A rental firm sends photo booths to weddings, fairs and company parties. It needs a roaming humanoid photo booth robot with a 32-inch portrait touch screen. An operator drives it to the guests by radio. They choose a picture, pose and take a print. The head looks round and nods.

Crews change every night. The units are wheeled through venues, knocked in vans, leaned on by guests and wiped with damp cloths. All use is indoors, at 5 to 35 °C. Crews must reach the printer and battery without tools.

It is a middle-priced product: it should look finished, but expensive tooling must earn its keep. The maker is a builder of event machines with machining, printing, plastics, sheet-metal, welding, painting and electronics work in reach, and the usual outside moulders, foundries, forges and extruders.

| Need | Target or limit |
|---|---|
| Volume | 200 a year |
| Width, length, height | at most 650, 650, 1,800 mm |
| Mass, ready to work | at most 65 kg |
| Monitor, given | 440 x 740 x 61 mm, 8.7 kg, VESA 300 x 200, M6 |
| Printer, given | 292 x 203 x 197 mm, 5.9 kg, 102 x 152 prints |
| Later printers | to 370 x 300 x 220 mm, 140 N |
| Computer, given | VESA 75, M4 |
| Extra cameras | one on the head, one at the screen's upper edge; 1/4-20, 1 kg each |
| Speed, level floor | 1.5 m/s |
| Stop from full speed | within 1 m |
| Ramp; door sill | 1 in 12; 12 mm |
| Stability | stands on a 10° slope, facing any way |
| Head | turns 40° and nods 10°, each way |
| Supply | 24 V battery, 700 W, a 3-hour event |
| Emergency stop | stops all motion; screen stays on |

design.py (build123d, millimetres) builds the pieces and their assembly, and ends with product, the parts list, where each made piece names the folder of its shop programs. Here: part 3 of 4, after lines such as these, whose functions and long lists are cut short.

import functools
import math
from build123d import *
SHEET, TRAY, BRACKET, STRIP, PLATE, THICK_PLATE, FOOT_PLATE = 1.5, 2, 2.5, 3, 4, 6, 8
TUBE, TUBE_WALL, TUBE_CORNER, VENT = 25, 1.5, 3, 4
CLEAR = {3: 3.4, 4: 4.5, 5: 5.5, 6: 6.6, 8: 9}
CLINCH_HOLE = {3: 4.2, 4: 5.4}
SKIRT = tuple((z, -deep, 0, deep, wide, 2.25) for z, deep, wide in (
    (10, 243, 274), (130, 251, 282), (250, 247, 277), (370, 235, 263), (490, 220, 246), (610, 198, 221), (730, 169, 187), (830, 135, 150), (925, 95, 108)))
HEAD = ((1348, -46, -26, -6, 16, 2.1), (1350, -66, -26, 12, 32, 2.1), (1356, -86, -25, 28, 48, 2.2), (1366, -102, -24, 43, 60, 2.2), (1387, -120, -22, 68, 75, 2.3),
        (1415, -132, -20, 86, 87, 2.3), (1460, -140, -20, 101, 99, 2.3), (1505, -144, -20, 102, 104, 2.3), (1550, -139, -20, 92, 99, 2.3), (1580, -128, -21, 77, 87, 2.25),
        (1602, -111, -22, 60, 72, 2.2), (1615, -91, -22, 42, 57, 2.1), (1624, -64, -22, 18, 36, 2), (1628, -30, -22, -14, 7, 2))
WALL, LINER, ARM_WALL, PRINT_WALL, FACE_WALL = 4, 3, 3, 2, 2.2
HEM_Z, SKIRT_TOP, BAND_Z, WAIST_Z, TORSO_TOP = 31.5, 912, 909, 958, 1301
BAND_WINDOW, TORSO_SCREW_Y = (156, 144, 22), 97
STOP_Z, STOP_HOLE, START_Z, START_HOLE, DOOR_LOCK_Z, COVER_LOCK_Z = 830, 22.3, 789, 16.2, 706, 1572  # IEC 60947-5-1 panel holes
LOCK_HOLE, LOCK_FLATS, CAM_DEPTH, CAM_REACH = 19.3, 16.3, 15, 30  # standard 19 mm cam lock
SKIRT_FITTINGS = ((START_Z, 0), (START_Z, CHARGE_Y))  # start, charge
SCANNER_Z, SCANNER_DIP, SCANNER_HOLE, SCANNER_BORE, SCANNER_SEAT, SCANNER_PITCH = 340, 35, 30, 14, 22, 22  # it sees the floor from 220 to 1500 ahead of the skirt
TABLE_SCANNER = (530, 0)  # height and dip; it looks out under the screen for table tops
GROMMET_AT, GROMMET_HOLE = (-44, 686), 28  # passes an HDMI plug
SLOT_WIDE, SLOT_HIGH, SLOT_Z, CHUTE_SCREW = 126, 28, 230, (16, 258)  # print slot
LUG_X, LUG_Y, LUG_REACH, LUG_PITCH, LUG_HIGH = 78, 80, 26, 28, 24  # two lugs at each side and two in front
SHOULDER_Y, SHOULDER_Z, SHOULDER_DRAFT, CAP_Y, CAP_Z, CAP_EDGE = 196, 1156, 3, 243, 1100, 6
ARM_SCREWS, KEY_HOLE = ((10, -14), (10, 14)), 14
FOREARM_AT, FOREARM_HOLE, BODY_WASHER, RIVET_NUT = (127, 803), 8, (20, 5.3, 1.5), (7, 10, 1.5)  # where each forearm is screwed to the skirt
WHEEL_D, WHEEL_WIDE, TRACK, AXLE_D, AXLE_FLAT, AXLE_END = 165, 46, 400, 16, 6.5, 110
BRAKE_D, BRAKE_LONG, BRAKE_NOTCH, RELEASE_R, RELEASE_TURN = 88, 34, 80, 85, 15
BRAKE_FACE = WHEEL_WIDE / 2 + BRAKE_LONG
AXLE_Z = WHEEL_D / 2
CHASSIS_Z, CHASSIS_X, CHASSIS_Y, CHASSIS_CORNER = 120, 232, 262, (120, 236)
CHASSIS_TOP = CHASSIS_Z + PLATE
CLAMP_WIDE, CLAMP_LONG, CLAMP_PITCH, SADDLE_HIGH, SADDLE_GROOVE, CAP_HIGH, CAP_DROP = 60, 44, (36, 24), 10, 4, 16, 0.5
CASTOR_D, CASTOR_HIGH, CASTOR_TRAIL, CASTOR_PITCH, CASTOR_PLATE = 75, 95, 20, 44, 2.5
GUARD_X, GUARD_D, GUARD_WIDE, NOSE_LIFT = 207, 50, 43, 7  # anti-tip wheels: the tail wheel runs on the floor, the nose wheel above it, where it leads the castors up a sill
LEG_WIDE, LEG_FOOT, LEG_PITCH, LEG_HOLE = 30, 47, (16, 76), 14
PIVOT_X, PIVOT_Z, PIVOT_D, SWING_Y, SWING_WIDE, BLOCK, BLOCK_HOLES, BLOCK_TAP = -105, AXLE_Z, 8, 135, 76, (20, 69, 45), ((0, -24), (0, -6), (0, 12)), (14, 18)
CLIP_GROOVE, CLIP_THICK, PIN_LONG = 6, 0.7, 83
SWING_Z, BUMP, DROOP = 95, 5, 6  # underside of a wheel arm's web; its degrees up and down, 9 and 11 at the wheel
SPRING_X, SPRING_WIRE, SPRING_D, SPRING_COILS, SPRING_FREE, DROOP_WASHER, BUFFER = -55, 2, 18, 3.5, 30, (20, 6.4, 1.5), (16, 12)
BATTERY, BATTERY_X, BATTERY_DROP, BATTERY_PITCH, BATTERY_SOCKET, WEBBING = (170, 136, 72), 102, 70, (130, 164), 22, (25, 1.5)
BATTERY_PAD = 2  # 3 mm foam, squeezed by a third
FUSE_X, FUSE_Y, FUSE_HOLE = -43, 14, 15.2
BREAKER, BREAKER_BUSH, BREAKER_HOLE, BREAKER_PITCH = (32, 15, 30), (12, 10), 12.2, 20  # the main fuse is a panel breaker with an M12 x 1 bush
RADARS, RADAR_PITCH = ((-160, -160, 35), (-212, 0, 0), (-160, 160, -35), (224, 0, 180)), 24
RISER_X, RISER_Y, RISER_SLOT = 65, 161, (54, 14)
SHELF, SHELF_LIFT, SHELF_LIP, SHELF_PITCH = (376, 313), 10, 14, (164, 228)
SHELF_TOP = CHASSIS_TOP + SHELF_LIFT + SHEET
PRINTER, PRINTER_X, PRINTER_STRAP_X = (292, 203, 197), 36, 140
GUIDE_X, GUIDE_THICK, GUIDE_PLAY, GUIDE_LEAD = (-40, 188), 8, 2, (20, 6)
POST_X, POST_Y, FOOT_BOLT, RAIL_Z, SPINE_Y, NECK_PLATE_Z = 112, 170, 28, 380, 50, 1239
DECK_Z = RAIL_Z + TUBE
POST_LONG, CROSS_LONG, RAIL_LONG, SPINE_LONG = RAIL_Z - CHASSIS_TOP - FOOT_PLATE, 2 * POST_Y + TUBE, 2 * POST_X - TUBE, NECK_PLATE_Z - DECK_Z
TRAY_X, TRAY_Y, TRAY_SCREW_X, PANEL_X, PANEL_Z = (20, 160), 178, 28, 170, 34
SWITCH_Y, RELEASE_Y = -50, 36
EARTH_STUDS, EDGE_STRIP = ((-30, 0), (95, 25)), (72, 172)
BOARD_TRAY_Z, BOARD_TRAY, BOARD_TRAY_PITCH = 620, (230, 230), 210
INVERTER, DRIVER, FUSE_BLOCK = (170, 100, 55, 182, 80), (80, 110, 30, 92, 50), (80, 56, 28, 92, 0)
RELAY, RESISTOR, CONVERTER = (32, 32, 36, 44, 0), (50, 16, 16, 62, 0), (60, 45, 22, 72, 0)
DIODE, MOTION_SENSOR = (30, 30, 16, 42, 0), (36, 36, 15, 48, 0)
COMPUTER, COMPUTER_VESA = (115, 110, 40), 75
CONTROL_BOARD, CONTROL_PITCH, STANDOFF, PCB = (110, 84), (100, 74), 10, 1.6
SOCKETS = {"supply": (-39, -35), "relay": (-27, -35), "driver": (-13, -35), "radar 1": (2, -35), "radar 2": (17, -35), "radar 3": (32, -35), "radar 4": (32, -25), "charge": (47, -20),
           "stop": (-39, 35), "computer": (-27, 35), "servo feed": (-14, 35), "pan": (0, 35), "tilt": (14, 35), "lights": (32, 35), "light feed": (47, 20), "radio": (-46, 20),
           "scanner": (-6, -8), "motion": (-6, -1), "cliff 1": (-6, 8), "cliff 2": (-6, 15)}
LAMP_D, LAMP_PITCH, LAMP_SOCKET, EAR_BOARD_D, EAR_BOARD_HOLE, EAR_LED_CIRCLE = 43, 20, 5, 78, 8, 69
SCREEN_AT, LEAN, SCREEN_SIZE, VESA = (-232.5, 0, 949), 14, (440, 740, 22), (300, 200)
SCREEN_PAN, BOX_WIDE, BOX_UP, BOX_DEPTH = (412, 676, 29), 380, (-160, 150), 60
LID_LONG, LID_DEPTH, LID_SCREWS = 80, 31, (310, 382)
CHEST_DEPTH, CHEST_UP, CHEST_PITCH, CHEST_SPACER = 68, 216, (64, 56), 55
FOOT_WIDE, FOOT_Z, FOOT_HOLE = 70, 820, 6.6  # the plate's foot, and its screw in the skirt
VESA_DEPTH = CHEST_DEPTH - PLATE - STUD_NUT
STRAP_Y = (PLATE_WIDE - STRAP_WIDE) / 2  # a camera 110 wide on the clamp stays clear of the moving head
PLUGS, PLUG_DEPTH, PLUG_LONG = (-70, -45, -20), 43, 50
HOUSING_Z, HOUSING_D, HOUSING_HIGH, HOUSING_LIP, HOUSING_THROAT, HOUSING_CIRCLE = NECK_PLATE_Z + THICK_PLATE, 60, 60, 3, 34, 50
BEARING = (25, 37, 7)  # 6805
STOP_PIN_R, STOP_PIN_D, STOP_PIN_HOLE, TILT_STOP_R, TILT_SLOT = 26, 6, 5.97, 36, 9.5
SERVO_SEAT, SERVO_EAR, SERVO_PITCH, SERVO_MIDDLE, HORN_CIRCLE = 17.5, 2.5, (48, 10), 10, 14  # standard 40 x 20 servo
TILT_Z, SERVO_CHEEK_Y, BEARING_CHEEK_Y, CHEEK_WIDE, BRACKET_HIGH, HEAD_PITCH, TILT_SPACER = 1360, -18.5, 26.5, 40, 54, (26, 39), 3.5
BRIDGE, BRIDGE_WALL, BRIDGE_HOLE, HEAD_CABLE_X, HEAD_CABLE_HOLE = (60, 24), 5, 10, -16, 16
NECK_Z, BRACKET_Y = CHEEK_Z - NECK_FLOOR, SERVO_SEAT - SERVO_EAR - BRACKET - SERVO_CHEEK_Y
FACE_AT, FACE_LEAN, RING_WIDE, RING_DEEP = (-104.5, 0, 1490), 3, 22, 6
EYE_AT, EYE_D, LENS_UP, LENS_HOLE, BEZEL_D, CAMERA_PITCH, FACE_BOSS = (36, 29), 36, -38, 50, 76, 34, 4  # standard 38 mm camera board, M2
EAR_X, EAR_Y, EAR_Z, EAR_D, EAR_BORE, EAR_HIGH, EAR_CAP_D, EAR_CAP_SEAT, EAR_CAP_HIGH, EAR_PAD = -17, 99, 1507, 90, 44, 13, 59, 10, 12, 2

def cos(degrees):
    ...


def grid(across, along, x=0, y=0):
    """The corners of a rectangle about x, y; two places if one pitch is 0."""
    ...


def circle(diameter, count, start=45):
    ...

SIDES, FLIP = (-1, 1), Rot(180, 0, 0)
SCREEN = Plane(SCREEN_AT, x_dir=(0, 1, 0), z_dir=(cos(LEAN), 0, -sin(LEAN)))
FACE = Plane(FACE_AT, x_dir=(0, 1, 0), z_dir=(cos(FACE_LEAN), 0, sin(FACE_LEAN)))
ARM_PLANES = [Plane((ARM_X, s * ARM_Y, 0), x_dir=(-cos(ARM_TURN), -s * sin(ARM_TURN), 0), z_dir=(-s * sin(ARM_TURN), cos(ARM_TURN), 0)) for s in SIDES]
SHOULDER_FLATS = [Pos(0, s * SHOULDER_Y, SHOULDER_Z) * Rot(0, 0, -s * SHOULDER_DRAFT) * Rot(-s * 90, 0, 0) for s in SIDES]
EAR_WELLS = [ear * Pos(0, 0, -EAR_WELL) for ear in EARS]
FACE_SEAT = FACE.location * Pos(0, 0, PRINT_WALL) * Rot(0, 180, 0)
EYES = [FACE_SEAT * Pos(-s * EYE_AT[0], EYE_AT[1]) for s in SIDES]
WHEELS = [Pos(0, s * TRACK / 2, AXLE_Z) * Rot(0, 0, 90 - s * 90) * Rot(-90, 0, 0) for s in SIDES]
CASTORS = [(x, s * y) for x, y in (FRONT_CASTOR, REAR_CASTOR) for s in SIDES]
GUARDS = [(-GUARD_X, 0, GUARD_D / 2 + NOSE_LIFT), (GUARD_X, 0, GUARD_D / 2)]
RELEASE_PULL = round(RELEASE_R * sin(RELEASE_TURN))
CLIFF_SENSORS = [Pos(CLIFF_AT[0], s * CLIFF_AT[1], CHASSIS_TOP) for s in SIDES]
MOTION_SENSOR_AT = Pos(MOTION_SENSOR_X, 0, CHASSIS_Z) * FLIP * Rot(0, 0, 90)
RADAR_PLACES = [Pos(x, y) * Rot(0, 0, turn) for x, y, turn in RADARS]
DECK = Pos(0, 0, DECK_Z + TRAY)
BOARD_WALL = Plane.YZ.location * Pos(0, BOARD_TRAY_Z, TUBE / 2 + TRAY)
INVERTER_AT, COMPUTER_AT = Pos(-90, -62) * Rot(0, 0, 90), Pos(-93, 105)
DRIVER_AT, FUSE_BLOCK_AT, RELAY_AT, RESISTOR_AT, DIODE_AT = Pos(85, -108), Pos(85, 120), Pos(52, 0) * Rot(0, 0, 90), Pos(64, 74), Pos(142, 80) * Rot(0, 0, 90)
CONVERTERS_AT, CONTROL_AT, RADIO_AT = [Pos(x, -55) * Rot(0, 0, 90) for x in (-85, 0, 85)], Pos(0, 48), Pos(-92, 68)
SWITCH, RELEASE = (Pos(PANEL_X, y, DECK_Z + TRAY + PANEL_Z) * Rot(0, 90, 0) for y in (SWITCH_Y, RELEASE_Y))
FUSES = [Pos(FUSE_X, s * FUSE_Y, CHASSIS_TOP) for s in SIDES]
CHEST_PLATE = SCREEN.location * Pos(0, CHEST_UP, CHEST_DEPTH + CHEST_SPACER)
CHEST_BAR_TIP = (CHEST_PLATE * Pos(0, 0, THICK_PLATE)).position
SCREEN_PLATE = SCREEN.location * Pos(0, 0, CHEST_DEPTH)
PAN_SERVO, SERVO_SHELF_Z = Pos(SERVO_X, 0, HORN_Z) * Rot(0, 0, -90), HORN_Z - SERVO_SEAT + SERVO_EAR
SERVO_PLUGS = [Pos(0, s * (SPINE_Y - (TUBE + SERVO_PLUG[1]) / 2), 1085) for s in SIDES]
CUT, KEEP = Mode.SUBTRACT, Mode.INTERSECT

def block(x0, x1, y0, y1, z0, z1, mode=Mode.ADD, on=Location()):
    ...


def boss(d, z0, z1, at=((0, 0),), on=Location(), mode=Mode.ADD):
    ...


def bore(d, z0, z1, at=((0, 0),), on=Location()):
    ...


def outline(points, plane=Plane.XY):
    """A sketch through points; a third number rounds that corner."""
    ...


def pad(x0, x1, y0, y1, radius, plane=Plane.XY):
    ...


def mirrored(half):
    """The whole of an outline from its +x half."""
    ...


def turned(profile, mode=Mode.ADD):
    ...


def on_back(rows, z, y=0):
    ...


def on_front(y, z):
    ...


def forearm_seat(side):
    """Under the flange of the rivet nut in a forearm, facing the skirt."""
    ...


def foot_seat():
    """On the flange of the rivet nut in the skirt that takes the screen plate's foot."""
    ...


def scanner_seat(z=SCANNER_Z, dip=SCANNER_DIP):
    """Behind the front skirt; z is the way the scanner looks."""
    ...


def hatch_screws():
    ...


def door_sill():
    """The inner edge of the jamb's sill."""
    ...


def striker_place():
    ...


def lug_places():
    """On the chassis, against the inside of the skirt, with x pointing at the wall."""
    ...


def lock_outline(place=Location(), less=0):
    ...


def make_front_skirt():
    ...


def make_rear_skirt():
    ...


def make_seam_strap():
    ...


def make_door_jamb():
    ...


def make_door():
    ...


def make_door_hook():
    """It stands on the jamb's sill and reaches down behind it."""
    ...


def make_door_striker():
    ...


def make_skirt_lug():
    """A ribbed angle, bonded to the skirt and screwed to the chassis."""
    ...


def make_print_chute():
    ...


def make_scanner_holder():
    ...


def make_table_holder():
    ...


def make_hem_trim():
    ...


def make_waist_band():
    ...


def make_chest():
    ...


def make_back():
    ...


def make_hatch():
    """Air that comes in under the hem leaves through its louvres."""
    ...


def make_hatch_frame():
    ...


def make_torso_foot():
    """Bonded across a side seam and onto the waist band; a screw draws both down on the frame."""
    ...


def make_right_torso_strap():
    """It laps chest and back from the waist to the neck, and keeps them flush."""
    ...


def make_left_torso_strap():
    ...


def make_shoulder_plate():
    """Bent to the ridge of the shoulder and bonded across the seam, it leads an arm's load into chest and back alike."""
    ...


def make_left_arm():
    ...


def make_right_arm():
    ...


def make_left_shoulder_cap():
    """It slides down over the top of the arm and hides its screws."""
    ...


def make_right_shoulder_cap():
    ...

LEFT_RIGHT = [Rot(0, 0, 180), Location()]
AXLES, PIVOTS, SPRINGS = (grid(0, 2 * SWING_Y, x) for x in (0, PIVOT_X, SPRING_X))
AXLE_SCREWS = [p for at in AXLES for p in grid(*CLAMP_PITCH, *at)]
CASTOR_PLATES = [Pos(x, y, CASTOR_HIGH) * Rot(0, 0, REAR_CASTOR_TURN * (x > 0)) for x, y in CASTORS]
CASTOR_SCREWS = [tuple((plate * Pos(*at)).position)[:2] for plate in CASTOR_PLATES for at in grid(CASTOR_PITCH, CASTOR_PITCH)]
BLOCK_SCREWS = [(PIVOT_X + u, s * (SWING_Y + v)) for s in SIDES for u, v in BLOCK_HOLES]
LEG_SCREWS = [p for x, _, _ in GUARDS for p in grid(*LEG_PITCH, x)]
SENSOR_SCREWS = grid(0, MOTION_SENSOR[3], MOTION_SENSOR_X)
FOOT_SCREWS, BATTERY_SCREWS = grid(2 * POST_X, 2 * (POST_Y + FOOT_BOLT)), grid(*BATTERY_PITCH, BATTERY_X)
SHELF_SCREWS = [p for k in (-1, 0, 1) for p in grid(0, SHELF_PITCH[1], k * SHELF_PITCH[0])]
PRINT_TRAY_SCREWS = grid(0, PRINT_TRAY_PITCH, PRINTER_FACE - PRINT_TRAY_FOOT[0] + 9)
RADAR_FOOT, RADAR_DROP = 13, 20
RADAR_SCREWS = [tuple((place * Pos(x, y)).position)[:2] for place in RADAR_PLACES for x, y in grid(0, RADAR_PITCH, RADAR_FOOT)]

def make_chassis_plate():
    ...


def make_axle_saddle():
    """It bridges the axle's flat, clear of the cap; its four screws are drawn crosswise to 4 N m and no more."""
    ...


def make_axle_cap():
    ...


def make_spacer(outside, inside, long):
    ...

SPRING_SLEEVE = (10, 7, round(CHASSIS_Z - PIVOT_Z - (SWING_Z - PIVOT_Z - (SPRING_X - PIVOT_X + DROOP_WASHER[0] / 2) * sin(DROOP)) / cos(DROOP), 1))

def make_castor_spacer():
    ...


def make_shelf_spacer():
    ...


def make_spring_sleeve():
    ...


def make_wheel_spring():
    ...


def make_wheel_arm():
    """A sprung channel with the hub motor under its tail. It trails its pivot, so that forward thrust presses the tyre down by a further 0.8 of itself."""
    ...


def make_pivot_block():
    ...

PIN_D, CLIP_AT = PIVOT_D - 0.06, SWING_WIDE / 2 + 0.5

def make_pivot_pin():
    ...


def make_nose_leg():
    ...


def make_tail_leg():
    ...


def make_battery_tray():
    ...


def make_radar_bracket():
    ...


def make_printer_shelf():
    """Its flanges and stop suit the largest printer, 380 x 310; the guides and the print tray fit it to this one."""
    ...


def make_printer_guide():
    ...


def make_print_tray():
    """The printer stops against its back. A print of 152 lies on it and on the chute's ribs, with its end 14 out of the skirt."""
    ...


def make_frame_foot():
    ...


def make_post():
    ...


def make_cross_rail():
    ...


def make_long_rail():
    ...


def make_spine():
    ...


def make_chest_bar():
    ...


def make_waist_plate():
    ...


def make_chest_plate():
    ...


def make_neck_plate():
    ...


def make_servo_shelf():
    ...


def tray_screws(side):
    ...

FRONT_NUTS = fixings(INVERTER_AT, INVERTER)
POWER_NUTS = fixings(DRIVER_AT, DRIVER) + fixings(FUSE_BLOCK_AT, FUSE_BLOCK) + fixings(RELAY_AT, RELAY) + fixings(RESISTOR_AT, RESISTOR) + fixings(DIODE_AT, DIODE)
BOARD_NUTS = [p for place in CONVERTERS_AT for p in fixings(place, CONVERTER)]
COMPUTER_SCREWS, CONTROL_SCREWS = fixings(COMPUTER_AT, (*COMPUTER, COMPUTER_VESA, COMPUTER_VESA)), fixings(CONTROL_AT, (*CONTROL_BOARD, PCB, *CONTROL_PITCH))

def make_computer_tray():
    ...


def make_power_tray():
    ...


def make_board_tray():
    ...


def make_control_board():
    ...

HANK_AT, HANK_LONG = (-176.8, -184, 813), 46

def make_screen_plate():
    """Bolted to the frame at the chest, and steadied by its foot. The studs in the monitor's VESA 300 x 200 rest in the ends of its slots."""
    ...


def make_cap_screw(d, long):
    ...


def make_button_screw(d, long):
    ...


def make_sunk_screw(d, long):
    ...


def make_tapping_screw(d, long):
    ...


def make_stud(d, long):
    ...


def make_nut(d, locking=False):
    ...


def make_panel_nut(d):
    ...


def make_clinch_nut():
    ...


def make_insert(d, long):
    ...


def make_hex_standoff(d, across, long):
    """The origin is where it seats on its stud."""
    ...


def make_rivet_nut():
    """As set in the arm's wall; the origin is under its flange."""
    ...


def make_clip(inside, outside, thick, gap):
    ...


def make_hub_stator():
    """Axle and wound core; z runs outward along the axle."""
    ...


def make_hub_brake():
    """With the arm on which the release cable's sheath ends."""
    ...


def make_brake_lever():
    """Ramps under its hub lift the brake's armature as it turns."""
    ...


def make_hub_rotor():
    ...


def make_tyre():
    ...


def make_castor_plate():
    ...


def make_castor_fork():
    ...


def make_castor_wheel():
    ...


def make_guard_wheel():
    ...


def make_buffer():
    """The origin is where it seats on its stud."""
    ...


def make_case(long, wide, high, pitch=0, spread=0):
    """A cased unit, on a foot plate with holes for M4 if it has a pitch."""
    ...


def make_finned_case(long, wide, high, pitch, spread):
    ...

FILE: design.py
def make_breaker():
    """It stands behind its panel, with the reset button in the bush."""
    (long, wide, high), (bush, reach) = BREAKER, BREAKER_BUSH
    with BuildPart() as breaker:
        extrude(pad(-long / 2, long / 2, -wide / 2, wide / 2, 1.5), -high)
        boss(bush, 0, reach)
        boss(7, reach, reach + 3)
        boss(5, -high - 6, -high, grid(BREAKER_PITCH, 0))  # terminals
    return breaker.part


def make_fuse_block():
    with BuildPart() as unit:
        add(make_case(*FUSE_BLOCK))
        with Locations((0, 0, FUSE_BLOCK[2])), GridLocations(10, 0, 7, 1):
            Box(5, 19, 12)
    return unit.part


def make_battery():
    long, wide, high = BATTERY
    with BuildPart() as pack:
        block(-long / 2, long / 2, -wide / 2, wide / 2, 0, high)
        fillet(pack.edges(), 4)
        block(-long / 2 - BATTERY_SOCKET, -long / 2, -20, 20, high - 27, high - 7)  # XT60 and charging plugs
    return pack.part


def make_computer():
    with BuildPart() as computer:
        extrude(pad(-COMPUTER[0] / 2, COMPUTER[0] / 2, -COMPUTER[1] / 2, COMPUTER[1] / 2, 10), COMPUTER[2])
        bore(4, 0, 8, grid(COMPUTER_VESA, COMPUTER_VESA))
    return computer.part


def make_printer():
    long, wide, high = PRINTER
    with BuildPart() as printer:
        extrude(pad(-long / 2, long / 2, -wide / 2, wide / 2, 10), high)
        block(-long / 2, 20 - long / 2, -58, 58, SLOT_Z - SHELF_TOP + 3, SLOT_Z - SHELF_TOP + 8, CUT)
    return printer.part


def make_strap(across, high):
    """Webbing round a unit and the sheet under it, with the buckle on top."""
    half, thick = WEBBING[0] / 2, WEBBING[1]
    with BuildPart() as strap:
        block(-half, half, -across / 2 - thick, across / 2 + thick, -SHEET - thick, high + thick)
        block(-16, 16, -20, 20, high, high + 9)
        block(-half, half, -across / 2, across / 2, -SHEET, high, CUT)
    return strap.part


def make_radar():
    with BuildPart() as radar:
        add(make_case(40, 28, 12))
        bore(3, 0, 7, grid(RADAR_PITCH, 0))
    return radar.part


def make_panel_fitting(d, head, deep):
    """A round fitting that is put through a panel and held by a nut."""
    with BuildPart() as fitting:
        turned([(0, -deep), (d / 2 - 1, -deep), (d / 2 - 1, -14), (d / 2, -14), (d / 2, 0), (d / 2 + 2, 0), (d / 2 + 2, head - 1), (d / 2 + 1, head), (0, head)])
    return fitting.part


def make_main_switch():
    with BuildPart() as switch:
        add(make_panel_fitting(22, 7, 36))
        extrude(pad(-12, 12, -3, 3, 2), 19)
    return switch.part


def make_release_body():
    with BuildPart() as body:
        add(make_panel_fitting(16, 3, 44))
        bore(8.1, -44, 3)
    return body.part


def make_release_knob():
    with BuildPart() as knob:
        turned([(0, -44), (4, -44), (4, 12), (14, 14), (14, 22, 3), (0, 22)])
    return knob.part


def make_socket_cap():
    with BuildPart() as cap:
        turned([(9.7, 0), (11.5, 0), (11.5, 4.5, 1), (0, 4.5), (0, 3), (9.7, 3)])
    return cap.part


def make_floor_scanner():
    with BuildPart() as scanner:
        extrude(pad(-SCANNER_PITCH / 2 - 4, SCANNER_PITCH / 2 + 4, -9, 9, 3), -2)
        block(-7, 7, -9, 9, -12, 0)
        boss(SCANNER_BORE - 0.6, 0, SCANNER_SEAT - 7)
        bore(3.2, -2, 0, grid(SCANNER_PITCH, 0))
    return scanner.part


def make_stop_switch():
    with BuildPart() as switch:
        add(make_panel_fitting(22, 5, 40))
        bore(15.1, -8, 5)
    return switch.part


def make_stop_button():
    with BuildPart() as button:
        turned([(0, -5), (7.5, -5), (7.5, 13, 2), (13, 15), (13, 21, 2), (0, 23)])
    return button.part


def make_lock_barrel():
    with BuildPart() as barrel:
        extrude(lock_outline(less=0.3), 0.1 - CAM_DEPTH)
        turned([(0, 0), (12, 0), (12, 1.5), (10.5, 3), (0, 3)])
        bore(12.1, -CAM_DEPTH, 3)
    return barrel.part


def make_lock_knob():
    with BuildPart() as knob:
        turned([(0, -CAM_DEPTH), (6, -CAM_DEPTH), (6, 3.05), (7, 3.05), (7, 4.5), (3.5, 6), (3.5, 12), (0, 12)])
        extrude(outline([(7, 4), (8, 15, 4), (-13, 16, 1), (-15, 10, 1), (-11, 9, 1), (-9, 12), (-1, 11), (-1, 4)], Plane.XZ), 2.5, both=True)
        block(-3, 3, -3, 3, -CAM_DEPTH - 1.8, -CAM_DEPTH)
        bore(4, -CAM_DEPTH - 2, 8 - CAM_DEPTH)
    return knob.part


def make_lock_cam():
    """It points along x when it is locked."""
    with BuildPart() as cam:
        extrude(pad(-7.5, CAM_REACH + 7, -7.5, 7.5, 5), -2)
        block(-3.03, 3.03, -3.03, 3.03, -2, 0, CUT)
    return cam.part


def make_grommet(d, wall):
    hole = d / 2
    with BuildPart() as grommet:
        turned([(hole - 2, 2), (hole + 3, 2, 1.5), (hole + 3, 0), (hole, 0), (hole, -wall), (hole + 1, -wall), (hole + 1, -wall - 0.8), (hole - 1, -wall - 3), (hole - 2, -wall - 3)])
    return grommet.part


def make_oval_grommet():
    with BuildPart() as grommet:
        for grow, z0, z1, mode in ((4, 0, 1.5, Mode.ADD), (0, -PLATE, 0, Mode.ADD), (1.5, -PLATE - 1.5, -PLATE, Mode.ADD), (-3, -PLATE - 1.5, 1.5, CUT)):
            with BuildSketch(Plane.XY.offset(z0)):
                SlotOverall(*[size + grow for size in RISER_SLOT])
            extrude(amount=z1 - z0, mode=mode)
    return grommet.part


def make_edge_strip():
    """It is pushed along x onto the edge of a tray."""
    with BuildPart() as strip:
        extrude(pad(-2, 6, -TRAY - 1.2, 1.2, 1, Plane.XZ), (EDGE_STRIP[1] - EDGE_STRIP[0]) / 2, both=True)
        block(0, 6, -TRAY_Y, TRAY_Y, 0.1 - TRAY, -0.1, CUT)
    return strip.part


def make_ring_terminal():
    with BuildPart() as terminal:
        boss(8, 0, 0.8)
        block(0, 8, -2, 2, 0, 0.8)
        boss(5, 7, 16, [(0, 2.6)], Plane.YZ.location)
        bore(4.3, 0, 0.8)
    return terminal.part


def make_monitor():
    (wide, high, thick), (pan_wide, pan_high, pan), half = SCREEN_SIZE, SCREEN_PAN, BOX_WIDE / 2
    back = Plane.XY.offset(pan)
    with BuildPart() as monitor:
        extrude(pad(-wide / 2, wide / 2, -high / 2, high / 2, 12), thick)
        chamfer(monitor.faces().sort_by(Axis.Z)[-1].edges(), 2)
        add(make_edge_light(), mode=CUT)
        add(make_monitor_glass(room=1.2), mode=CUT)
        extrude(pad(-pan_wide / 2, pan_wide / 2, -pan_high / 2, pan_high / 2, 6, Plane.XY.offset(thick)), pan - thick)
        extrude(pad(-half, half, *BOX_UP, 4, back), BOX_DEPTH - pan)
        fillet(monitor.faces().sort_by(Axis.Z)[-1].edges(), 2)
        # Service lids above and below the electronics box, with their corner rivets
        for s, start in zip(SIDES, BOX_UP):
            middle = start + s * (LID_LONG / 2 + 1)
            extrude(pad(5 - half, half - 5, middle - LID_LONG / 2, middle + LID_LONG / 2, 3, back), LID_DEPTH - pan)
            boss(4, pan, LID_DEPTH + 1, grid(BOX_WIDE - 24, LID_LONG - 14, y=middle))
        bore(4, LID_DEPTH - 10, LID_DEPTH, grid(*LID_SCREWS))
        # Over the upper lid lies a sunk field with two pockets and a slit; rows of rivets run along both ends
        extrude(pad(15 - half, half - 15, 238, 324, 4, back), -1.5, mode=CUT)
        for pocket in ((-160, -80, 258, 298), (70, 165, 242, 274), (90, 165, 306, 318)):
            extrude(pad(*pocket, 3, back), -8, mode=CUT)
        boss(4, thick, thick + 1, grid(280, high - 32) + grid(94, high - 32))
        block(-wide / 2, 2 - wide / 2, 276, 320, 15, 18, CUT)
        with Locations(*[(s * half, y, (pan + BOX_DEPTH) / 2 - 1) for s in SIDES for y in (-95, 45)]), GridLocations(0, 8, 1, 6):
            Box(4, 3, 18, mode=CUT)  # vents
        for x in PLUGS:
            block(x - 6, x + 6, BOX_UP[0], BOX_UP[0] + 8, PLUG_DEPTH - 2.5, PLUG_DEPTH + 2.5, CUT)
        boss(16, BOX_DEPTH, VESA_DEPTH, grid(*VESA))
        bore(6, BOX_DEPTH - 10, VESA_DEPTH, grid(*VESA))
    return monitor.part


def make_monitor_glass(room=0):
    x, y = (size / 2 - 8 + room for size in SCREEN_SIZE[:2])
    with BuildPart() as glass:
        extrude(pad(-x, x, -y, y, 4 + room), 3)
    return glass.part


def make_edge_light():
    wide, high, _ = SCREEN_SIZE
    with BuildPart() as light:
        with BuildSketch(Plane.XY.offset(1)):
            RectangleRounded(wide, high, 12)
            RectangleRounded(wide - 10, high - 10, 7, mode=CUT)
        extrude(amount=8)
    return light.part


def make_screen_plug():
    with BuildPart() as plug:
        extrude(pad(-9, 9, -6, 6, 3), PLUG_LONG - 18)
        block(-6.01, 6.01, -2.51, 2.51, -8, 0)
        boss(8, 0, PLUG_LONG)
        for z in range(PLUG_LONG - 16, PLUG_LONG, 4):
            boss(10, z, z + 2)
    return plug.part


def make_cable_hank():
    """The spare length of the screen's power lead, in four turns."""
    with BuildPart() as hank:
        for turn in range(4):
            with BuildPart():
                with BuildSketch(Plane.XY.offset(5 * turn)):
                    SlotOverall(HANK_LONG, 30, rotation=90)
                    SlotOverall(HANK_LONG - 10, 20, rotation=90, mode=CUT)
                extrude(amount=5)
                fillet(edges().filter_by(Plane.XY), 2)
    return hank.part


def make_camera_clamp():
    with BuildPart() as clamp:
        extrude(pad(-22, 22, -13.5, 13.5, 2), 15)
        extrude(outline(mirrored([(19, 11), (15, 15)]), Plane.XZ), 14, both=True, mode=CUT)  # 38 mm dovetail
        boss(6, 0, 18, [(0, 3.5)], Plane.XZ.location)
        bore(6.35, 0, 9)
    return clamp.part


def make_camera():
    with BuildPart() as camera:
        extrude(pad(-19, 19, -19, 19, 2), PCB)
        block(-5, 5, -3, 3, -5, 0)
        boss(18, 0, 8)
        boss(14, 0, 22)
        bore(2.2, 0, PCB, grid(CAMERA_PITCH, CAMERA_PITCH))
    return camera.part


def make_servo():
    """The origin is the face of the horn."""
    with BuildPart() as servo:
        extrude(pad(SERVO_MIDDLE - 20, SERVO_MIDDLE + 20, -10, 10, 1.5, Plane.XY.offset(-7.5)), -37)
        extrude(pad(SERVO_MIDDLE - 27.5, SERVO_MIDDLE + 27.5, -9.5, 9.5, 1.5, Plane.XY.offset(-SERVO_SEAT)), SERVO_EAR)
        bore(CLEAR[3], -SERVO_SEAT, 0, grid(*SERVO_PITCH, SERVO_MIDDLE))
        bore(6, -14, 0)
    return servo.part


def make_horn(arm=0):
    with BuildPart() as horn:
        turned([(0, -14), (2.97, -14), (2.97, -7), (4.5, -7), (4.5, -4), (10, -4), (10, 0), (0, 0)])  # 25-tooth spline
        if arm:
            extrude(pad(-4.5, 4.5, 0, arm + 4.5, 4), -4)
        bore(3, -4, 0, [(0, arm)] if arm else circle(HORN_CIRCLE, 4))
    return horn.part


# ---- Wiring


def lead(d, *way, colour="black", body="base", bend=3.5):
    """A cable along corner points, each rounded to a radius of bend diameters; a name among them moves on to that body."""
    corners = []
    for item in way:
        if isinstance(item, str):
            body = item
        else:
            corners.append((body, Vector(item)))
    runs = [(b[1] - a[1]).normalized() for a, b in zip(corners, corners[1:])]
    through = [(*corners[0], runs[0])]
    for (on, corner), before, after in zip(corners[1:], runs, runs[1:]):
        back = max(bend * d * math.tan(math.radians(before.get_angle(after)) / 2), 1)
        through += [(on, corner - before * back, before), (on, corner + after * back, after)]
    through.append((*corners[-1], runs[-1]))
    return {"d": d, "finish": f"{colour} rubber", "through": [[on, list(point), list(run)] for on, point, run in through]}


def loom():

    def on(place, *point):
        return (place * Pos(*point)).position

    def terminals(place, unit):
        return lambda u, v: on(place, u, v, unit[2])

    def level(point, z):
        return point.X, point.Y, z

    def over(a, b, z):
        return a, level(a, z), level(b, z), b

    def plug(point, x):
        return (x, point.Y, point.Z), point

    def to_screen(k, straight=16):
        return [on(SCREEN.location, PLUGS[k], BOX_UP[0] - PLUG_LONG - run, PLUG_DEPTH) for run in (straight, 0)]

    def riser(side, start, lane, low, high, under, above):
        """Under the chassis along a lane between battery and wheel arm, behind the arm through a cable way, and up between the two trays."""
        return [(start, side * lane, under), (low, side * lane, under), *[(x, side * RISER_Y, z) for x, z in ((low, under), (low, 200), (high, 360), (high, above))]]

    def bowden(side, name, wheel):
        """From a brake's lever up the inside of the skirt to the release knob."""
        eye, turn = (on(wheel, x, -RELEASE_R * cos(RELEASE_TURN), BRAKE_FACE + 2.5) for x in (5 - RELEASE_PULL, 70))
        return lead(4, eye, "base", turn, (turn.X, side * 250, 280), (78, side * 200, 545), (78, RELEASE_Y + 2 * side, 545), on(RELEASE, 0, 2 * side, 78 - PANEL_X),
                    "release knob", on(RELEASE, 0, 2 * side, -44), body=f"{name} brake lever", bend=10)

    fuses, relay, driver, resistor, diode, inverter, computer = (terminals(DECK * place, unit) for place, unit in (
        (FUSE_BLOCK_AT, FUSE_BLOCK), (RELAY_AT, RELAY), (DRIVER_AT, DRIVER), (RESISTOR_AT, RESISTOR), (DIODE_AT, DIODE), (INVERTER_AT, INVERTER), (COMPUTER_AT, COMPUTER)))
    v12, v7, v5 = (terminals(BOARD_WALL * place, CONVERTER) for place in CONVERTERS_AT)
    socket = {name: on(BOARD_WALL * CONTROL_AT, x, y, STANDOFF - TRAY + PCB) for name, (x, y) in SOCKETS.items()}
    lamps = [*[well * Pos(0, 0, EAR_PAD) for well in EAR_WELLS], *[eye * Pos(0, 0, FACE_BOSS) for eye in EYES[::-1]]]
    radars = [place * Pos(0, 0, CHASSIS_Z - RADAR_DROP) for place in RADAR_PLACES]
    grommet, stop, table = on_front(*GROMMET_AT), on_back(SKIRT, STOP_Z), scanner_seat(*TABLE_SCANNER)
    start, charge = (on_back(SKIRT, *place) for place in SKIRT_FITTINGS)
    switch, (fuse, charge_fuse), (pan_plug, tilt_plug) = SWITCH, FUSES, SERVO_PLUGS
    fuse_in, fuse_out = (on(fuse, *terminal, -40) for terminal in grid(BREAKER_PITCH, 0))
    printer, battery, tags = PRINTER_X + PRINTER[0] / 2, BATTERY_X - BATTERY[0] / 2 - BATTERY_SOCKET, [on(DECK, x, y - 16, 2.6) for x, y in EARTH_STUDS]
    return [
        # Battery, main fuse at its plug, main switch, fuse block
        lead(5, (battery, -FUSE_Y, 103), *over(Vector(battery - 17, -FUSE_Y, 103), fuse_in, 60), colour="red", bend=3),
        lead(5, fuse_out, level(fuse_out, 64), *riser(-1, fuse_out.X, 80, 62, -14, 64, 480), (75, -53, 480), on(switch, 0, -3, -95), on(switch, 0, -3, -36), colour="red"),
        lead(5, on(switch, -6, 3, -36), *over(on(switch, -6, 3, -54), fuses(33, -20), 484), colour="red"),
        lead(5, (battery, 0, 101), (-70, 0, 101), *riser(-1, -70, 78, 70, -6, 101, 488), level(fuses(24, -20), 488), fuses(24, -20)),
        # The start button switches the battery's protection board
        lead(3, (battery, 0, 110), (-70, 0, 110), *riser(1, -70, 76, 68, -9, 110, 540), (106, 100, 560), (106, 20, 700), on(start, 0, 0, -60), on(start, 0, 0, -28)),
        # Charging: the battery's protection board, fuse, diode, socket, whose pins are dead without a charger; its third pin blocks the drives
        lead(5, (battery, FUSE_Y, 103), (FUSE_X + 6.5, FUSE_Y, 103)),
        lead(5, on(charge_fuse, 0, 0, -40), on(charge_fuse, 0, 0, -60), *riser(1, FUSE_X, 80, 62, -14, 64, 498), level(diode(8, 0), 498), diode(8, 0)),
        lead(5, diode(-8, 0), level(diode(-8, 0), 560), (105, 60, 680), on(charge, 0, 0, -55), on(charge, 0, 0, -24)),
        lead(3, on(charge, 4, 0, -24), on(charge, 4, 0, -75), *plug(socket["charge"], 70)),
        # Earth: from the inverter to the studs on the computer tray and the power tray
        lead(3.5, *over(inverter(75, -44), tags[0] + Vector(0, -14, 0), 478), tags[0], colour="#8fb31d"),
        lead(3.5, *over(inverter(66, -44), tags[1] + Vector(0, -14, 0), 500), tags[1], colour="#8fb31d"),
        # Drive
        lead(5, *over(fuses(14, -20), relay(8, -8), 470), colour="red"),
        lead(5, *over(relay(-8, -8), driver(-10, 45), 470), colour="red"),
        lead(5, *over(fuses(4, -20), driver(5, 45), 462)),
        lead(3, *over(relay(8, 8), resistor(-20, 0), 460), colour="red"),
        lead(3, *over(resistor(20, 0), fuses(-6, -20), 452)),
        *[lead(6, (0, s * AXLE_END, AXLE_Z), "base", *riser(s, 0, 84, 46, 12, AXLE_Z, z),
               level(end, z), end, body=f"{side} wheel arm") for s, side, z, end in ((-1, "left", 468, driver(-15, -42)), (1, "right", 505, driver(30, 20)))],
        *[bowden(*brake) for brake in zip(SIDES, ("left", "right"), WHEELS)],
        lead(3, relay(-8, 8), level(relay(-8, 8), 490), (70, -27, 540), *plug(socket["relay"], 70)),
        lead(3, driver(-25, 20), level(driver(-25, 20), 490), *plug(socket["driver"], 78)),
        # Inverter, converters, computer and printer
        *[lead(5, fuses(u, 20), level(fuses(u, 20), z), (-40, 100, z), level(inverter(70, v), z), inverter(70, v), colour=colour)
          for u, v, z, colour in ((-33, -30, 484, "red"), (-24, -15, 490, "black"))],
        *[lead(5, fuses(u, 20), level(fuses(u, 20), 512), *plug(converter(-18, 0), 75)) for u, converter in ((30, v12), (0, v5))],
        lead(5, relay(0, -8), level(relay(0, -8), 475), *plug(v7(-18, 0), 62)),
        *[lead(d, *plug(converter(20, v), 55)[::-1], *plug(socket[name], 55)) for d, converter, v, name in ((3, v12, -12, "supply"), (5, v7, 0, "servo feed"), (3, v5, 0, "light feed"))],
        lead(4, *plug(v12(10, 12), 60)[::-1], (60, -135, 560), (-60, -135, 540), level(computer(-35, -35), 520), computer(-35, -35)),
        lead(6, *over(inverter(35, -20), Vector(0, -20, 360), 490), (printer + 40, -20, 360), (printer + 40, -20, 300), (printer, -20, 300)),
        lead(4, computer(25, -40), level(computer(25, -40), 474), (-35, 20, 474), (0, 20, 474), (0, 20, 360), (printer + 40, 20, 360), (printer + 40, 20, 300), (printer, 20, 300)),
        # Sensors, radio, stop button and the computer's serial lead
        *[lead(3, on(radars[k], 0, 0), on(radars[k], 18, 0), (-123, s * 146, 106), *riser(s, -123, 88, 76, 2, 106, 520), (90, s * 120, 560), *plug(socket[f"radar {k + 1}"], 90))
          for s, k in ((-1, 0), (1, 2))],
        lead(3, on(radars[1], 0, 0), (-105, 0, 100), *riser(1, -105, 78, 72, -5, 100, 525), (98, 120, 570), *plug(socket["radar 2"], 98)),
        lead(3, on(radars[3], 0, 0), (GUARD_X, 0, 100), *riser(1, GUARD_X, 80, 85, 6.5, 100, 515), (82, 120, 555), *plug(socket["radar 4"], 82)),
        *[lead(3, on(sensor, -5, 0, -19), on(sensor, -20, 0, -19), *riser(s, 160, 88, 81, -1, 105, 532), (102, s * 125, 580), *plug(socket[f"cliff {k}"], 102))
          for k, s, sensor in zip((1, 2), SIDES, CLIFF_SENSORS)],
        lead(3, on(MOTION_SENSOR_AT, 0, -MOTION_SENSOR[1] / 2, 10), (-90, 0, 110), *riser(-1, -90, 76, 85, 6.5, 110, 515), (82, -120, 555), *plug(socket["motion"], 82)),
        lead(3, on(scanner_seat(), 0, 0, -12), on(scanner_seat(), 0, 0, -50), on(table, 0, 5, -40), on(table, 0, 5, -12)),
        lead(3, on(table, 0, -5, -12), on(table, 0, -5, -30), (-50, 135, 590), (94, 135, 600), *plug(socket["scanner"], 94)),
        lead(3, *plug(on(BOARD_WALL * RADIO_AT, 0, 0, 12), 45)[::-1], *plug(socket["radio"], 45)),
        lead(4, on(stop, 0, 0, -40), on(stop, 0, 0, -70), *plug(socket["stop"], 60)),
        lead(3.5, computer(15, 25), level(computer(15, 25), 600), (-30, -27, 720), (-30, -27, 790), (52, -27, 790), *plug(socket["computer"], 52)),
        # Screen: video, touch and power
        lead(5, computer(-20, 10), level(computer(-20, 10), 600), on(grommet, -2, 0, -45), on(grommet, -2, 0, 14), (-222, -55, 640), (-254, -65, 620), (-279, -70, 638),
             *to_screen(0)),
        lead(3.5, computer(0, 10), level(computer(0, 10), 600), on(grommet, 3, 3, -50), on(grommet, 3, 3, 10), (-203, -45, 692), (-238, -45, 680), (-268, -45, 678), *to_screen(1)),
        lead(4.5, *plug(v12(22, 12), 66)[::-1], (66, -140, 600), (-70, -140, 640), on(grommet, 3, -3, -45), on(grommet, 3, -3, 10), (-204, -48, 692), (-226, -85, 722),
             (-206, -150, 770), (-195, -176, 798), (HANK_AT[0] - 14, HANK_AT[1], HANK_AT[2] + 2)),
        lead(4.5, (HANK_AT[0] - 10, HANK_AT[1] + 18, HANK_AT[2] + 1), (-200, -130, 792), (-217, -50, 752), (-231, 22, 720), (-252, 22, 688), *to_screen(2, 44)),
        # Up the spine and through the pan shaft, whose bore the tilt servo's plug passes first, then the small plugs for lamp board and camera
        lead(3, *plug(socket["pan"], 50)[::-1], (50, 0, 760), (12, -14, 900), (12, -14, 1000), on(pan_plug, 0, 0, -40), on(pan_plug, 0, 0)),
        lead(3, on(pan_plug, 0, 0, 30), on(pan_plug, 0, 0, 48), on(PAN_SERVO, 0, 0, -66), on(PAN_SERVO, 0, 0, -44.5)),
        lead(3, *plug(socket["tilt"], 44)[::-1], (44, 14, 760), (12, 18, 900), (12, 18, 1000), on(tilt_plug, 0, 0, -40), on(tilt_plug, 0, 0)),
        lead(3, on(tilt_plug, 0, 0, 30), on(tilt_plug, 0, 0, 48), (0, -4, 1190), "neck", (0, -4, TILT_Z - 10)),
        lead(3.5, *plug(socket["lights"], 44)[::-1], (44, 32, 760), (4, 10, 900), (6, 18, 1100), (3, 2, 1190), "neck", (3, 2, 1326), (-20, 3, 1352), "head", (HEAD_CABLE_X, 3, 1400),
             (HEAD_CABLE_X, 3, EAR_Z - LAMP_SOCKET), on(lamps[0], 0, -LAMP_SOCKET, -40), on(lamps[0], 0, -LAMP_SOCKET)),
        lead(3.5, computer(30, 0), level(computer(30, 0), 640), (-10, 8, 880), (-10, 18, 1100), (-3, 2, 1190), "neck", (-3, 2, 1324), (-24, -3, 1348), "head", (HEAD_CABLE_X, -3, 1400),
             (HEAD_CABLE_X, -3, 1456), on(FACE_SEAT, 0, LENS_UP, -40), on(FACE_SEAT, 0, LENS_UP, FACE_BOSS - 5)),
        # From lamp to lamp round the head, and on to the face ring
        *[lead(3, on(a, 0, LAMP_SOCKET), on(a, 0, LAMP_SOCKET, -46), on(b, 0, -LAMP_SOCKET, -46), on(b, 0, -LAMP_SOCKET), body="head") for a, b in zip(lamps, lamps[1:])],
        lead(3, on(lamps[3], 0, LAMP_SOCKET), on(lamps[3], 0, LAMP_SOCKET, -52), on(FACE.location, 0, 76, 50), on(FACE.location, 0, 76, RING_WIDE / 2), on(FACE.location, 0, 108, RING_WIDE / 2), body="head"),
    ]


# ---- Assembly


def at(points, z=0, on=Location(), turn=Location()):
    return [on * Pos(x, y, z) * turn for x, y in points]


def each(piece, places, then=Location()):
    return [place * then * piece for place in places]


if __name__ == "__main__":
    along_x, along_y = Plane((0, 0, 0), (0, 0, 1), (1, 0, 0)).location, Plane((0, 0, 0), (0, 0, 1), (0, 1, 0)).location
    castors, guards = at(CASTORS, CASTOR_HIGH), [Pos(*place) * along_y for place in GUARDS]
    nose_legs, tail_legs = ([Pos(x, 0, CHASSIS_Z) * side for side in LEFT_RIGHT] for x, _, _ in GUARDS)
    sleeve_ends, vesa = at(SPRINGS, CHASSIS_Z - SPRING_SLEEVE[2]), at(grid(*VESA), VESA_DEPTH, SCREEN.location)
    radars = [place * Pos(0, 0, CHASSIS_Z - RADAR_DROP) * Plane((0, 0, 0), (0, 1, 0), (-1, 0, 0)).location for place in RADAR_PLACES]
    lugs = [Pos(0, 0, CHASSIS_TOP) * place for place in lug_places()]
    lug_holes = [place for lug in lugs for place in at(grid(0, LUG_PITCH, -LUG_REACH), 0, lug, FLIP)]
    chute_holes = [on_front(s * CHUTE_SCREW[0], CHUTE_SCREW[1]) for s in SIDES]
    stop, start, charge = (on_back(SKIRT, *place) * Pos(0, 0, 0.02) for place in ((STOP_Z, 0), *SKIRT_FITTINGS))
    locks = [on_back(SKIRT, DOOR_LOCK_Z) * Pos(0, 0, 0.02), on_back(HEAD, COVER_LOCK_Z) * Pos(0, 0, 0.05)]
    arm_seats = [place for flat in SHOULDER_FLATS for place in at(ARM_SCREWS, ARM_WALL, flat)]
    forearms, washer = [forearm_seat(s) for s in SIDES], RIVET_NUT[2] + WALL + 0.37
    strap = SCREEN_PLATE * Pos(-STRAP_Y, 0)
    lamps = [*[well * Pos(0, 0, EAR_PAD) for well in EAR_WELLS], *[eye * Pos(0, 0, FACE_BOSS) for eye in EYES]]
    bearings = [Pos(0, 0, z) for z in (HOUSING_Z + HOUSING_HIGH - HOUSING_LIP - BEARING[2], HOUSING_Z)]
    tilt_pivot, tilt_stop = Pos(0, BEARING_CHEEK_Y - 3, TILT_Z) * along_y, Pos(0, BEARING_CHEEK_Y, TILT_Z + TILT_STOP_R) * along_y
    tilt_pin, waist_holes = Pos(0, BRACKET_Y + BRACKET, TILT_Z) * Rot(90, 0, 0), at(grid(0, 2 * TORSO_SCREW_Y), WAIST_Z - ARM_WALL - PLATE, turn=FLIP)

    assembly = Compound(children=[
        Pos(0, 0, CHASSIS_Z) * make_chassis_plate(),  # Chassis plate-1
        *each(make_axle_saddle(), at(AXLES, SWING_Z - SADDLE_HIGH), FLIP),  # Axle saddle
        *each(make_axle_cap(), at(AXLES, AXLE_Z - CAP_DROP)),  # Axle cap
        *each(make_cap_screw(8, 30), at(AXLE_SCREWS, SWING_Z + STRIP)),  # Axle screw
        *each(make_hub_stator(), WHEELS),  # Hub stator
        *each(make_hub_brake(), WHEELS),  # Hub brake
        *each(make_brake_lever(), WHEELS),  # Brake lever
        *each(make_hub_rotor(), WHEELS),  # Hub rotor
        *each(make_tyre(), WHEELS),  # Tyre
        *each(make_castor_plate(), CASTOR_PLATES),  # Castor plate
        *each(make_castor_fork(), castors),  # Castor fork
        *each(make_castor_wheel(), at(CASTORS, CASTOR_D / 2, Pos(CASTOR_TRAIL, 0)), along_y),  # Castor wheel
        *each(make_castor_spacer(), at(CASTOR_SCREWS, CASTOR_HIGH)),  # Castor spacer
        *each(make_cap_screw(6, 40), at(CASTOR_SCREWS, CHASSIS_TOP)),  # Castor screw
        *each(make_nut(6, True), at(CASTOR_SCREWS, CASTOR_HIGH - CASTOR_PLATE), FLIP),  # Castor nut
        *each(make_wheel_arm(), at(AXLES, SWING_Z)),  # Wheel arm
        *each(make_pivot_block(), [place * side for place, side in zip(at(PIVOTS, CHASSIS_Z), LEFT_RIGHT)]),  # Pivot block
        *each(make_cap_screw(6, 16), at(BLOCK_SCREWS, CHASSIS_TOP)),  # Block screw
        *each(make_pivot_pin(), at(PIVOTS, PIVOT_Z), along_y),  # Pivot pin

        *each(make_clip(CLIP_GROOVE, 12, CLIP_THICK, 5.3), [Pos(x, y + v, PIVOT_Z) for x, y in PIVOTS for v in (-CLIP_AT - CLIP_THICK, CLIP_AT)], along_y),  # Pin clip
        *each(make_wheel_spring(), at(SPRINGS, SWING_Z + STRIP)),  # Wheel spring
        *each(make_spring_sleeve(), sleeve_ends),  # Spring sleeve
        *each(make_spacer(*DROOP_WASHER), sleeve_ends, FLIP),  # Droop washer
        *each(make_cap_screw(6, 50), at(SPRINGS, CHASSIS_TOP)),  # Droop screw
        *each(make_nut(6, True), sleeve_ends, FLIP * Pos(0, 0, DROOP_WASHER[2])),  # Droop nut
        *each(make_buffer(), at(AXLES, CHASSIS_Z), FLIP),  # Buffer
        *each(make_nose_leg(), nose_legs),  # Nose leg
        *each(make_tail_leg(), tail_legs),  # Tail leg
        Pos(GUARD_X, GUARD_WIDE / 2 + STRIP, CHASSIS_Z - RADAR_DROP) * along_y * make_grommet(LEG_HOLE, STRIP),  # Leg grommet-1
        *each(make_cap_screw(5, 8), at(LEG_SCREWS, CHASSIS_Z - STRIP), FLIP),  # Leg screw
        *each(make_guard_wheel(), guards),  # Guard wheel
        *each(make_spacer(12, 8.1, GUARD_WIDE), guards, Pos(0, 0, -GUARD_WIDE / 2)),  # Guard bush
        *each(make_cap_screw(8, 60), guards, Pos(0, 0, GUARD_WIDE / 2 + STRIP)),  # Guard screw
        *each(make_nut(8, True), guards, FLIP * Pos(0, 0, GUARD_WIDE / 2 + STRIP)),  # Guard nut
        Pos(BATTERY_X, 0, CHASSIS_Z) * make_battery_tray(),  # Battery tray-1
        Pos(BATTERY_X, 0, CHASSIS_Z - BATTERY_DROP) * make_battery(),  # Battery-1
        *each(make_case(14, 50, BATTERY_PAD), [Pos(BATTERY_X, 0, CHASSIS_Z - BATTERY_DROP + 14) * Rot(0, 0, 90 * k) * Pos(BATTERY[k % 2] / 2, 0) for k in range(4)], along_x),  # Foam pad
        *each(make_strap(BATTERY[0], BATTERY[2]), at(grid(0, 92, BATTERY_X), CHASSIS_Z - BATTERY_DROP), Rot(0, 0, 90)),  # Battery strap
        *each(make_cap_screw(4, 6), at(BATTERY_SCREWS, CHASSIS_Z - SHEET), FLIP),  # Battery tray screw
        *each(make_oval_grommet(), at(grid(0, 2 * RISER_Y, RISER_X), CHASSIS_TOP)),  # Chassis grommet
        *each(make_radar_bracket(), RADAR_PLACES, Pos(0, 0, CHASSIS_Z)),  # Radar bracket
        *each(make_cap_screw(4, 6), at(RADAR_SCREWS, CHASSIS_Z - SHEET), FLIP),  # Bracket screw
        *each(make_radar(), radars),  # Radar
        *each(make_cap_screw(3, 6), [place for radar in radars for place in at(grid(RADAR_PITCH, 0), -SHEET, radar)], FLIP),  # Radar screw
        *each(make_panel_fitting(12, 3, 40), CLIFF_SENSORS),  # Cliff sensor
        *each(make_panel_nut(12), [*[sensor * Pos(0, 0, -PLATE) for sensor in CLIFF_SENSORS], FUSES[0] * FLIP]),  # Nut M12
        MOTION_SENSOR_AT * make_case(*MOTION_SENSOR),  # Motion sensor-1
        *each(make_cap_screw(4, 8), at(SENSOR_SCREWS, CHASSIS_Z - 2), FLIP),  # Sensor screw
        *each(make_shelf_spacer(), at(SHELF_SCREWS, CHASSIS_TOP)),  # Shelf spacer
        Pos(0, 0, SHELF_TOP) * make_printer_shelf(),  # Printer shelf-1
        *each(make_button_screw(4, 16), at(SHELF_SCREWS[:2], SHELF_TOP)),  # Shelf screw
        *each(make_printer_guide(), at(grid(0, SHELF_PITCH[1]), SHELF_TOP)),  # Printer guide
        *each(make_button_screw(4, 25), at(SHELF_SCREWS[2:], SHELF_TOP + GUIDE_THICK)),  # Guide screw
        Pos(0, 0, SHELF_TOP) * make_print_tray(),  # Print tray-1
        Pos(PRINTER_X, 0, SHELF_TOP) * make_printer(),  # Printer-1
        Pos(PRINTER_STRAP_X, 0, SHELF_TOP) * make_strap(*PRINTER[1:]),  # Printer strap-1

        *each(make_frame_foot(), [Pos(x, y, CHASSIS_TOP) * LEFT_RIGHT[y > 0] for x, y in grid(2 * POST_X, 2 * POST_Y)]),  # Frame foot
        *each(make_cap_screw(8, 12), at(FOOT_SCREWS, CHASSIS_Z), FLIP),  # Foot screw
        *each(make_post(), at(grid(2 * POST_X, 2 * POST_Y), CHASSIS_TOP + FOOT_PLATE)),  # Post
        *each(make_cross_rail(), at(grid(2 * POST_X, 0, y=-CROSS_LONG / 2), RAIL_Z + TUBE / 2), along_y),  # Cross rail
        *each(make_long_rail(), at(grid(0, 2 * SPINE_Y, -RAIL_LONG / 2), RAIL_Z + TUBE / 2), along_x),  # Long rail
        *each(make_spine(), at(grid(0, 2 * SPINE_Y), DECK_Z)),  # Spine
        Pos(0, 0, WAIST_Z - ARM_WALL - PLATE) * make_waist_plate(),  # Waist plate-1
        *each(make_chest_bar(), at(grid(0, 2 * SPINE_Y, -TUBE / 2), CHEST_BAR_TIP.Z), Rot(0, -90, 0)),  # Chest bar
        CHEST_PLATE * make_chest_plate(),  # Chest plate-1
        Pos(0, 0, SERVO_SHELF_Z) * make_servo_shelf(),  # Servo shelf-1
        Pos(0, 0, NECK_PLATE_Z) * make_neck_plate(),  # Neck plate-1

        DECK * make_computer_tray(),  # Computer tray-1
        DECK * make_power_tray(),  # Power tray-1
        BOARD_WALL * make_board_tray(),  # Board tray-1
        *each(make_tapping_screw(4.2, 13), at(tray_screws(-1) + tray_screws(1), 0, DECK) + at(grid(2 * SPINE_Y, BOARD_TRAY_PITCH), 0, BOARD_WALL)),  # Tray screw
        *each(make_clinch_nut(), at(FRONT_NUTS + POWER_NUTS, -TRAY, DECK) + at(BOARD_NUTS, -TRAY, BOARD_WALL) + at(PRINT_TRAY_SCREWS, SHELF_TOP - SHEET), FLIP),  # Tray nut
        *each(make_cap_screw(4, 8), at(FRONT_NUTS + POWER_NUTS, 2, DECK) + at(BOARD_NUTS, 2, BOARD_WALL) + at(PRINT_TRAY_SCREWS, SHELF_TOP + SHEET)),  # Unit screw
        DECK * INVERTER_AT * make_finned_case(*INVERTER),  # Inverter-1
        DECK * COMPUTER_AT * make_computer(),  # Computer-1
        *each(make_cap_screw(4, 8), at(COMPUTER_SCREWS, -TRAY, DECK), FLIP),  # Computer screw
        DECK * DRIVER_AT * make_finned_case(*DRIVER),  # Motor driver-1
        DECK * FUSE_BLOCK_AT * make_fuse_block(),  # Fuse block-1
        DECK * RELAY_AT * make_case(*RELAY),  # Drive relay-1
        DECK * RESISTOR_AT * make_finned_case(*RESISTOR),  # Brake resistor-1
        DECK * DIODE_AT * make_finned_case(*DIODE),  # Charge diode-1
        FUSES[0] * Pos(0, 0, -PLATE) * make_breaker(),  # Main fuse-1
        SWITCH * make_main_switch(),  # Main switch-1
        RELEASE * make_release_body(),  # Release body-1
        RELEASE * make_release_knob(),  # Release knob-1
        charge * make_panel_fitting(16, 3, 24),  # Charge socket-1
        charge * make_socket_cap(),  # Socket cap-1
        FUSES[1] * make_panel_fitting(15, 10, 40),  # Charge fuse-1
        FUSES[1] * Pos(0, 0, -PLATE) * make_panel_nut(15),  # Nut M15-1
        *each(make_stud(4, 10), at(EARTH_STUDS, -TRAY, DECK)),  # Earth stud
        *each(make_ring_terminal(), at(EARTH_STUDS, 0, DECK), Rot(0, 0, -90)),  # Earth tag
        *each(make_nut(4, True), at(EARTH_STUDS, 0.8, DECK)),  # Earth nut
        *each(make_edge_strip(), [DECK * Pos(x, y) * LEFT_RIGHT[x > 0] for x, y in grid(2 * TRAY_X[0], sum(EDGE_STRIP))]),  # Edge strip
        *each(make_panel_nut(22), [SWITCH * Pos(0, 0, -TRAY), stop * Pos(0, 0, -WALL - 0.45)]),  # Nut M22
        *each(make_panel_nut(16), [RELEASE * Pos(0, 0, -TRAY), *[fitting * Pos(0, 0, -WALL - 0.3) for fitting in (start, charge)]]),  # Nut M16
        BOARD_WALL * CONVERTERS_AT[0] * make_finned_case(*CONVERTER),  # Converter 12 V-1
        BOARD_WALL * CONVERTERS_AT[1] * make_finned_case(*CONVERTER),  # Converter 7 V-1
        BOARD_WALL * CONVERTERS_AT[2] * make_finned_case(*CONVERTER),  # Converter 5 V-1
        BOARD_WALL * RADIO_AT * make_case(26, 46, 12),  # Radio receiver-1
        *each(make_spacer(CLINCH_HOLE[3], 3, STANDOFF), at(CONTROL_SCREWS, -TRAY, BOARD_WALL)),  # Standoff
        BOARD_WALL * CONTROL_AT * Pos(0, 0, STANDOFF - TRAY) * make_control_board(),  # Control board-1
        *each(make_cap_screw(3, 6), at(CONTROL_SCREWS, STANDOFF - TRAY + PCB, BOARD_WALL)),  # Board screw

        Location() * make_front_skirt(),  # Front skirt-1
        Location() * make_rear_skirt(),  # Rear skirt-1
        *each(make_seam_strap(), LEFT_RIGHT),  # Seam strap
        Location() * make_door_jamb(),  # Door jamb-1
        striker_place() * make_door_striker(),  # Door striker-1
        *each(make_skirt_lug(), lugs),  # Skirt lug
        *each(make_insert(5, 8), lug_holes),  # Lug insert
        *each(make_cap_screw(5, 12), lug_holes, Pos(0, 0, PLATE)),  # Skirt screw
        Pos(0, 0, HEM_Z) * make_hem_trim(),  # Hem trim-1
        Location() * make_print_chute(),  # Print chute-1
        *each(make_insert(4, 6), chute_holes, Pos(0, 0, -WALL - 0.3)),  # Chute insert
        *each(make_button_screw(4, 10), chute_holes),  # Chute screw
        Location() * make_scanner_holder(),  # Scanner holder-1
        scanner_seat() * make_floor_scanner(),  # Floor scanner-1
        Location() * make_table_holder(),  # Table holder-1
        scanner_seat(*TABLE_SCANNER) * make_floor_scanner(),  # Table scanner-1
        *each(make_tapping_screw(2.9, 9.5), [place for seat in (scanner_seat(), scanner_seat(*TABLE_SCANNER)) for place in at(grid(SCANNER_PITCH, 0), -2, seat)], FLIP),  # Scanner screw
        on_front(*GROMMET_AT) * make_grommet(GROMMET_HOLE, WALL),  # Grommet-1
        stop * make_stop_switch(),  # Stop switch-1
        stop * make_stop_button(),  # Stop button-1
        start * make_panel_fitting(16, 2, 28),  # Start button-1
        Location() * make_door(),  # Door-1
        door_sill() * make_door_hook(),  # Door hook-1
        *each(make_lock_barrel(), locks),  # Lock barrel
        *each(make_lock_knob(), locks),  # Lock knob
        *each(make_lock_cam(), locks, Pos(0, 0, -CAM_DEPTH)),  # Lock cam
        *each(make_button_screw(4, 8), locks, Pos(0, 0, -CAM_DEPTH - 2) * FLIP),  # Cam screw
        *each(make_panel_nut(19), [lock * Pos(0, 0, -grip) for lock, grip in zip(locks, (WALL + 0.3, PRINT_WALL + 0.55))]),  # Lock nut

        Pos(0, 0, BAND_Z) * make_waist_band(),  # Waist band-1
        Location() * make_chest(),  # Chest-1
        Location() * make_back(),  # Back-1
        Location() * make_left_torso_strap(),  # Left torso strap-1
        Location() * make_right_torso_strap(),  # Right torso strap-1
        Location() * make_hatch_frame(),  # Hatch frame-1
        Location() * make_hatch(),  # Hatch-1
        *each(make_insert(4, 6), hatch_screws(), Pos(0, 0, -WALL - 0.15)),  # Hatch insert
        *each(make_sunk_screw(4, 10), hatch_screws()),  # Hatch screw
        *each(make_torso_foot(), LEFT_RIGHT),  # Torso foot
        *each(make_insert(5, 8), at(grid(0, 2 * TORSO_SCREW_Y), WAIST_Z), FLIP),  # Torso insert
        *each(make_spacer(*BODY_WASHER), waist_holes),  # Torso washer
        *each(make_cap_screw(5, 16), waist_holes, Pos(0, 0, BODY_WASHER[2])),  # Torso screw
        *each(make_hex_standoff(8, 13, CHEST_SPACER), at(grid(*CHEST_PITCH), 0, CHEST_PLATE), FLIP),  # Chest spacer
        *each(make_shoulder_plate(), SHOULDER_FLATS),  # Shoulder plate
        ARM_PLANES[0].location * make_left_arm(),  # Left arm-1
        ARM_PLANES[1].location * make_right_arm(),  # Right arm-1
        *each(make_spacer(12, 6.4, 1.6), arm_seats),  # Arm washer
        *each(make_button_screw(6, 20), arm_seats, Pos(0, 0, 1.6)),  # Arm screw
        *each(make_rivet_nut(), forearms),  # Forearm nut
        *each(make_spacer(*BODY_WASHER), forearms, Pos(0, 0, washer)),  # Forearm washer
        *each(make_cap_screw(5, 16), forearms, Pos(0, 0, washer + BODY_WASHER[2])),  # Forearm screw
        Pos(0, -CAP_Y) * make_left_shoulder_cap(),  # Left shoulder cap-1
        Pos(0, CAP_Y) * make_right_shoulder_cap(),  # Right shoulder cap-1

        SCREEN_PLATE * make_screen_plate(),  # Screen plate-1
        *each(make_cap_screw(8, 16), at(grid(*CHEST_PITCH, y=CHEST_UP), -PLATE, SCREEN_PLATE), FLIP),  # Chest screw
        on_front(0, FOOT_Z) * make_rivet_nut(),  # Skirt nut-1
        foot_seat() * Pos(0, 0, PLATE) * make_spacer(*BODY_WASHER),  # Plate washer-1
        foot_seat() * Pos(0, 0, PLATE + BODY_WASHER[2]) * make_cap_screw(5, 16),  # Plate screw-1
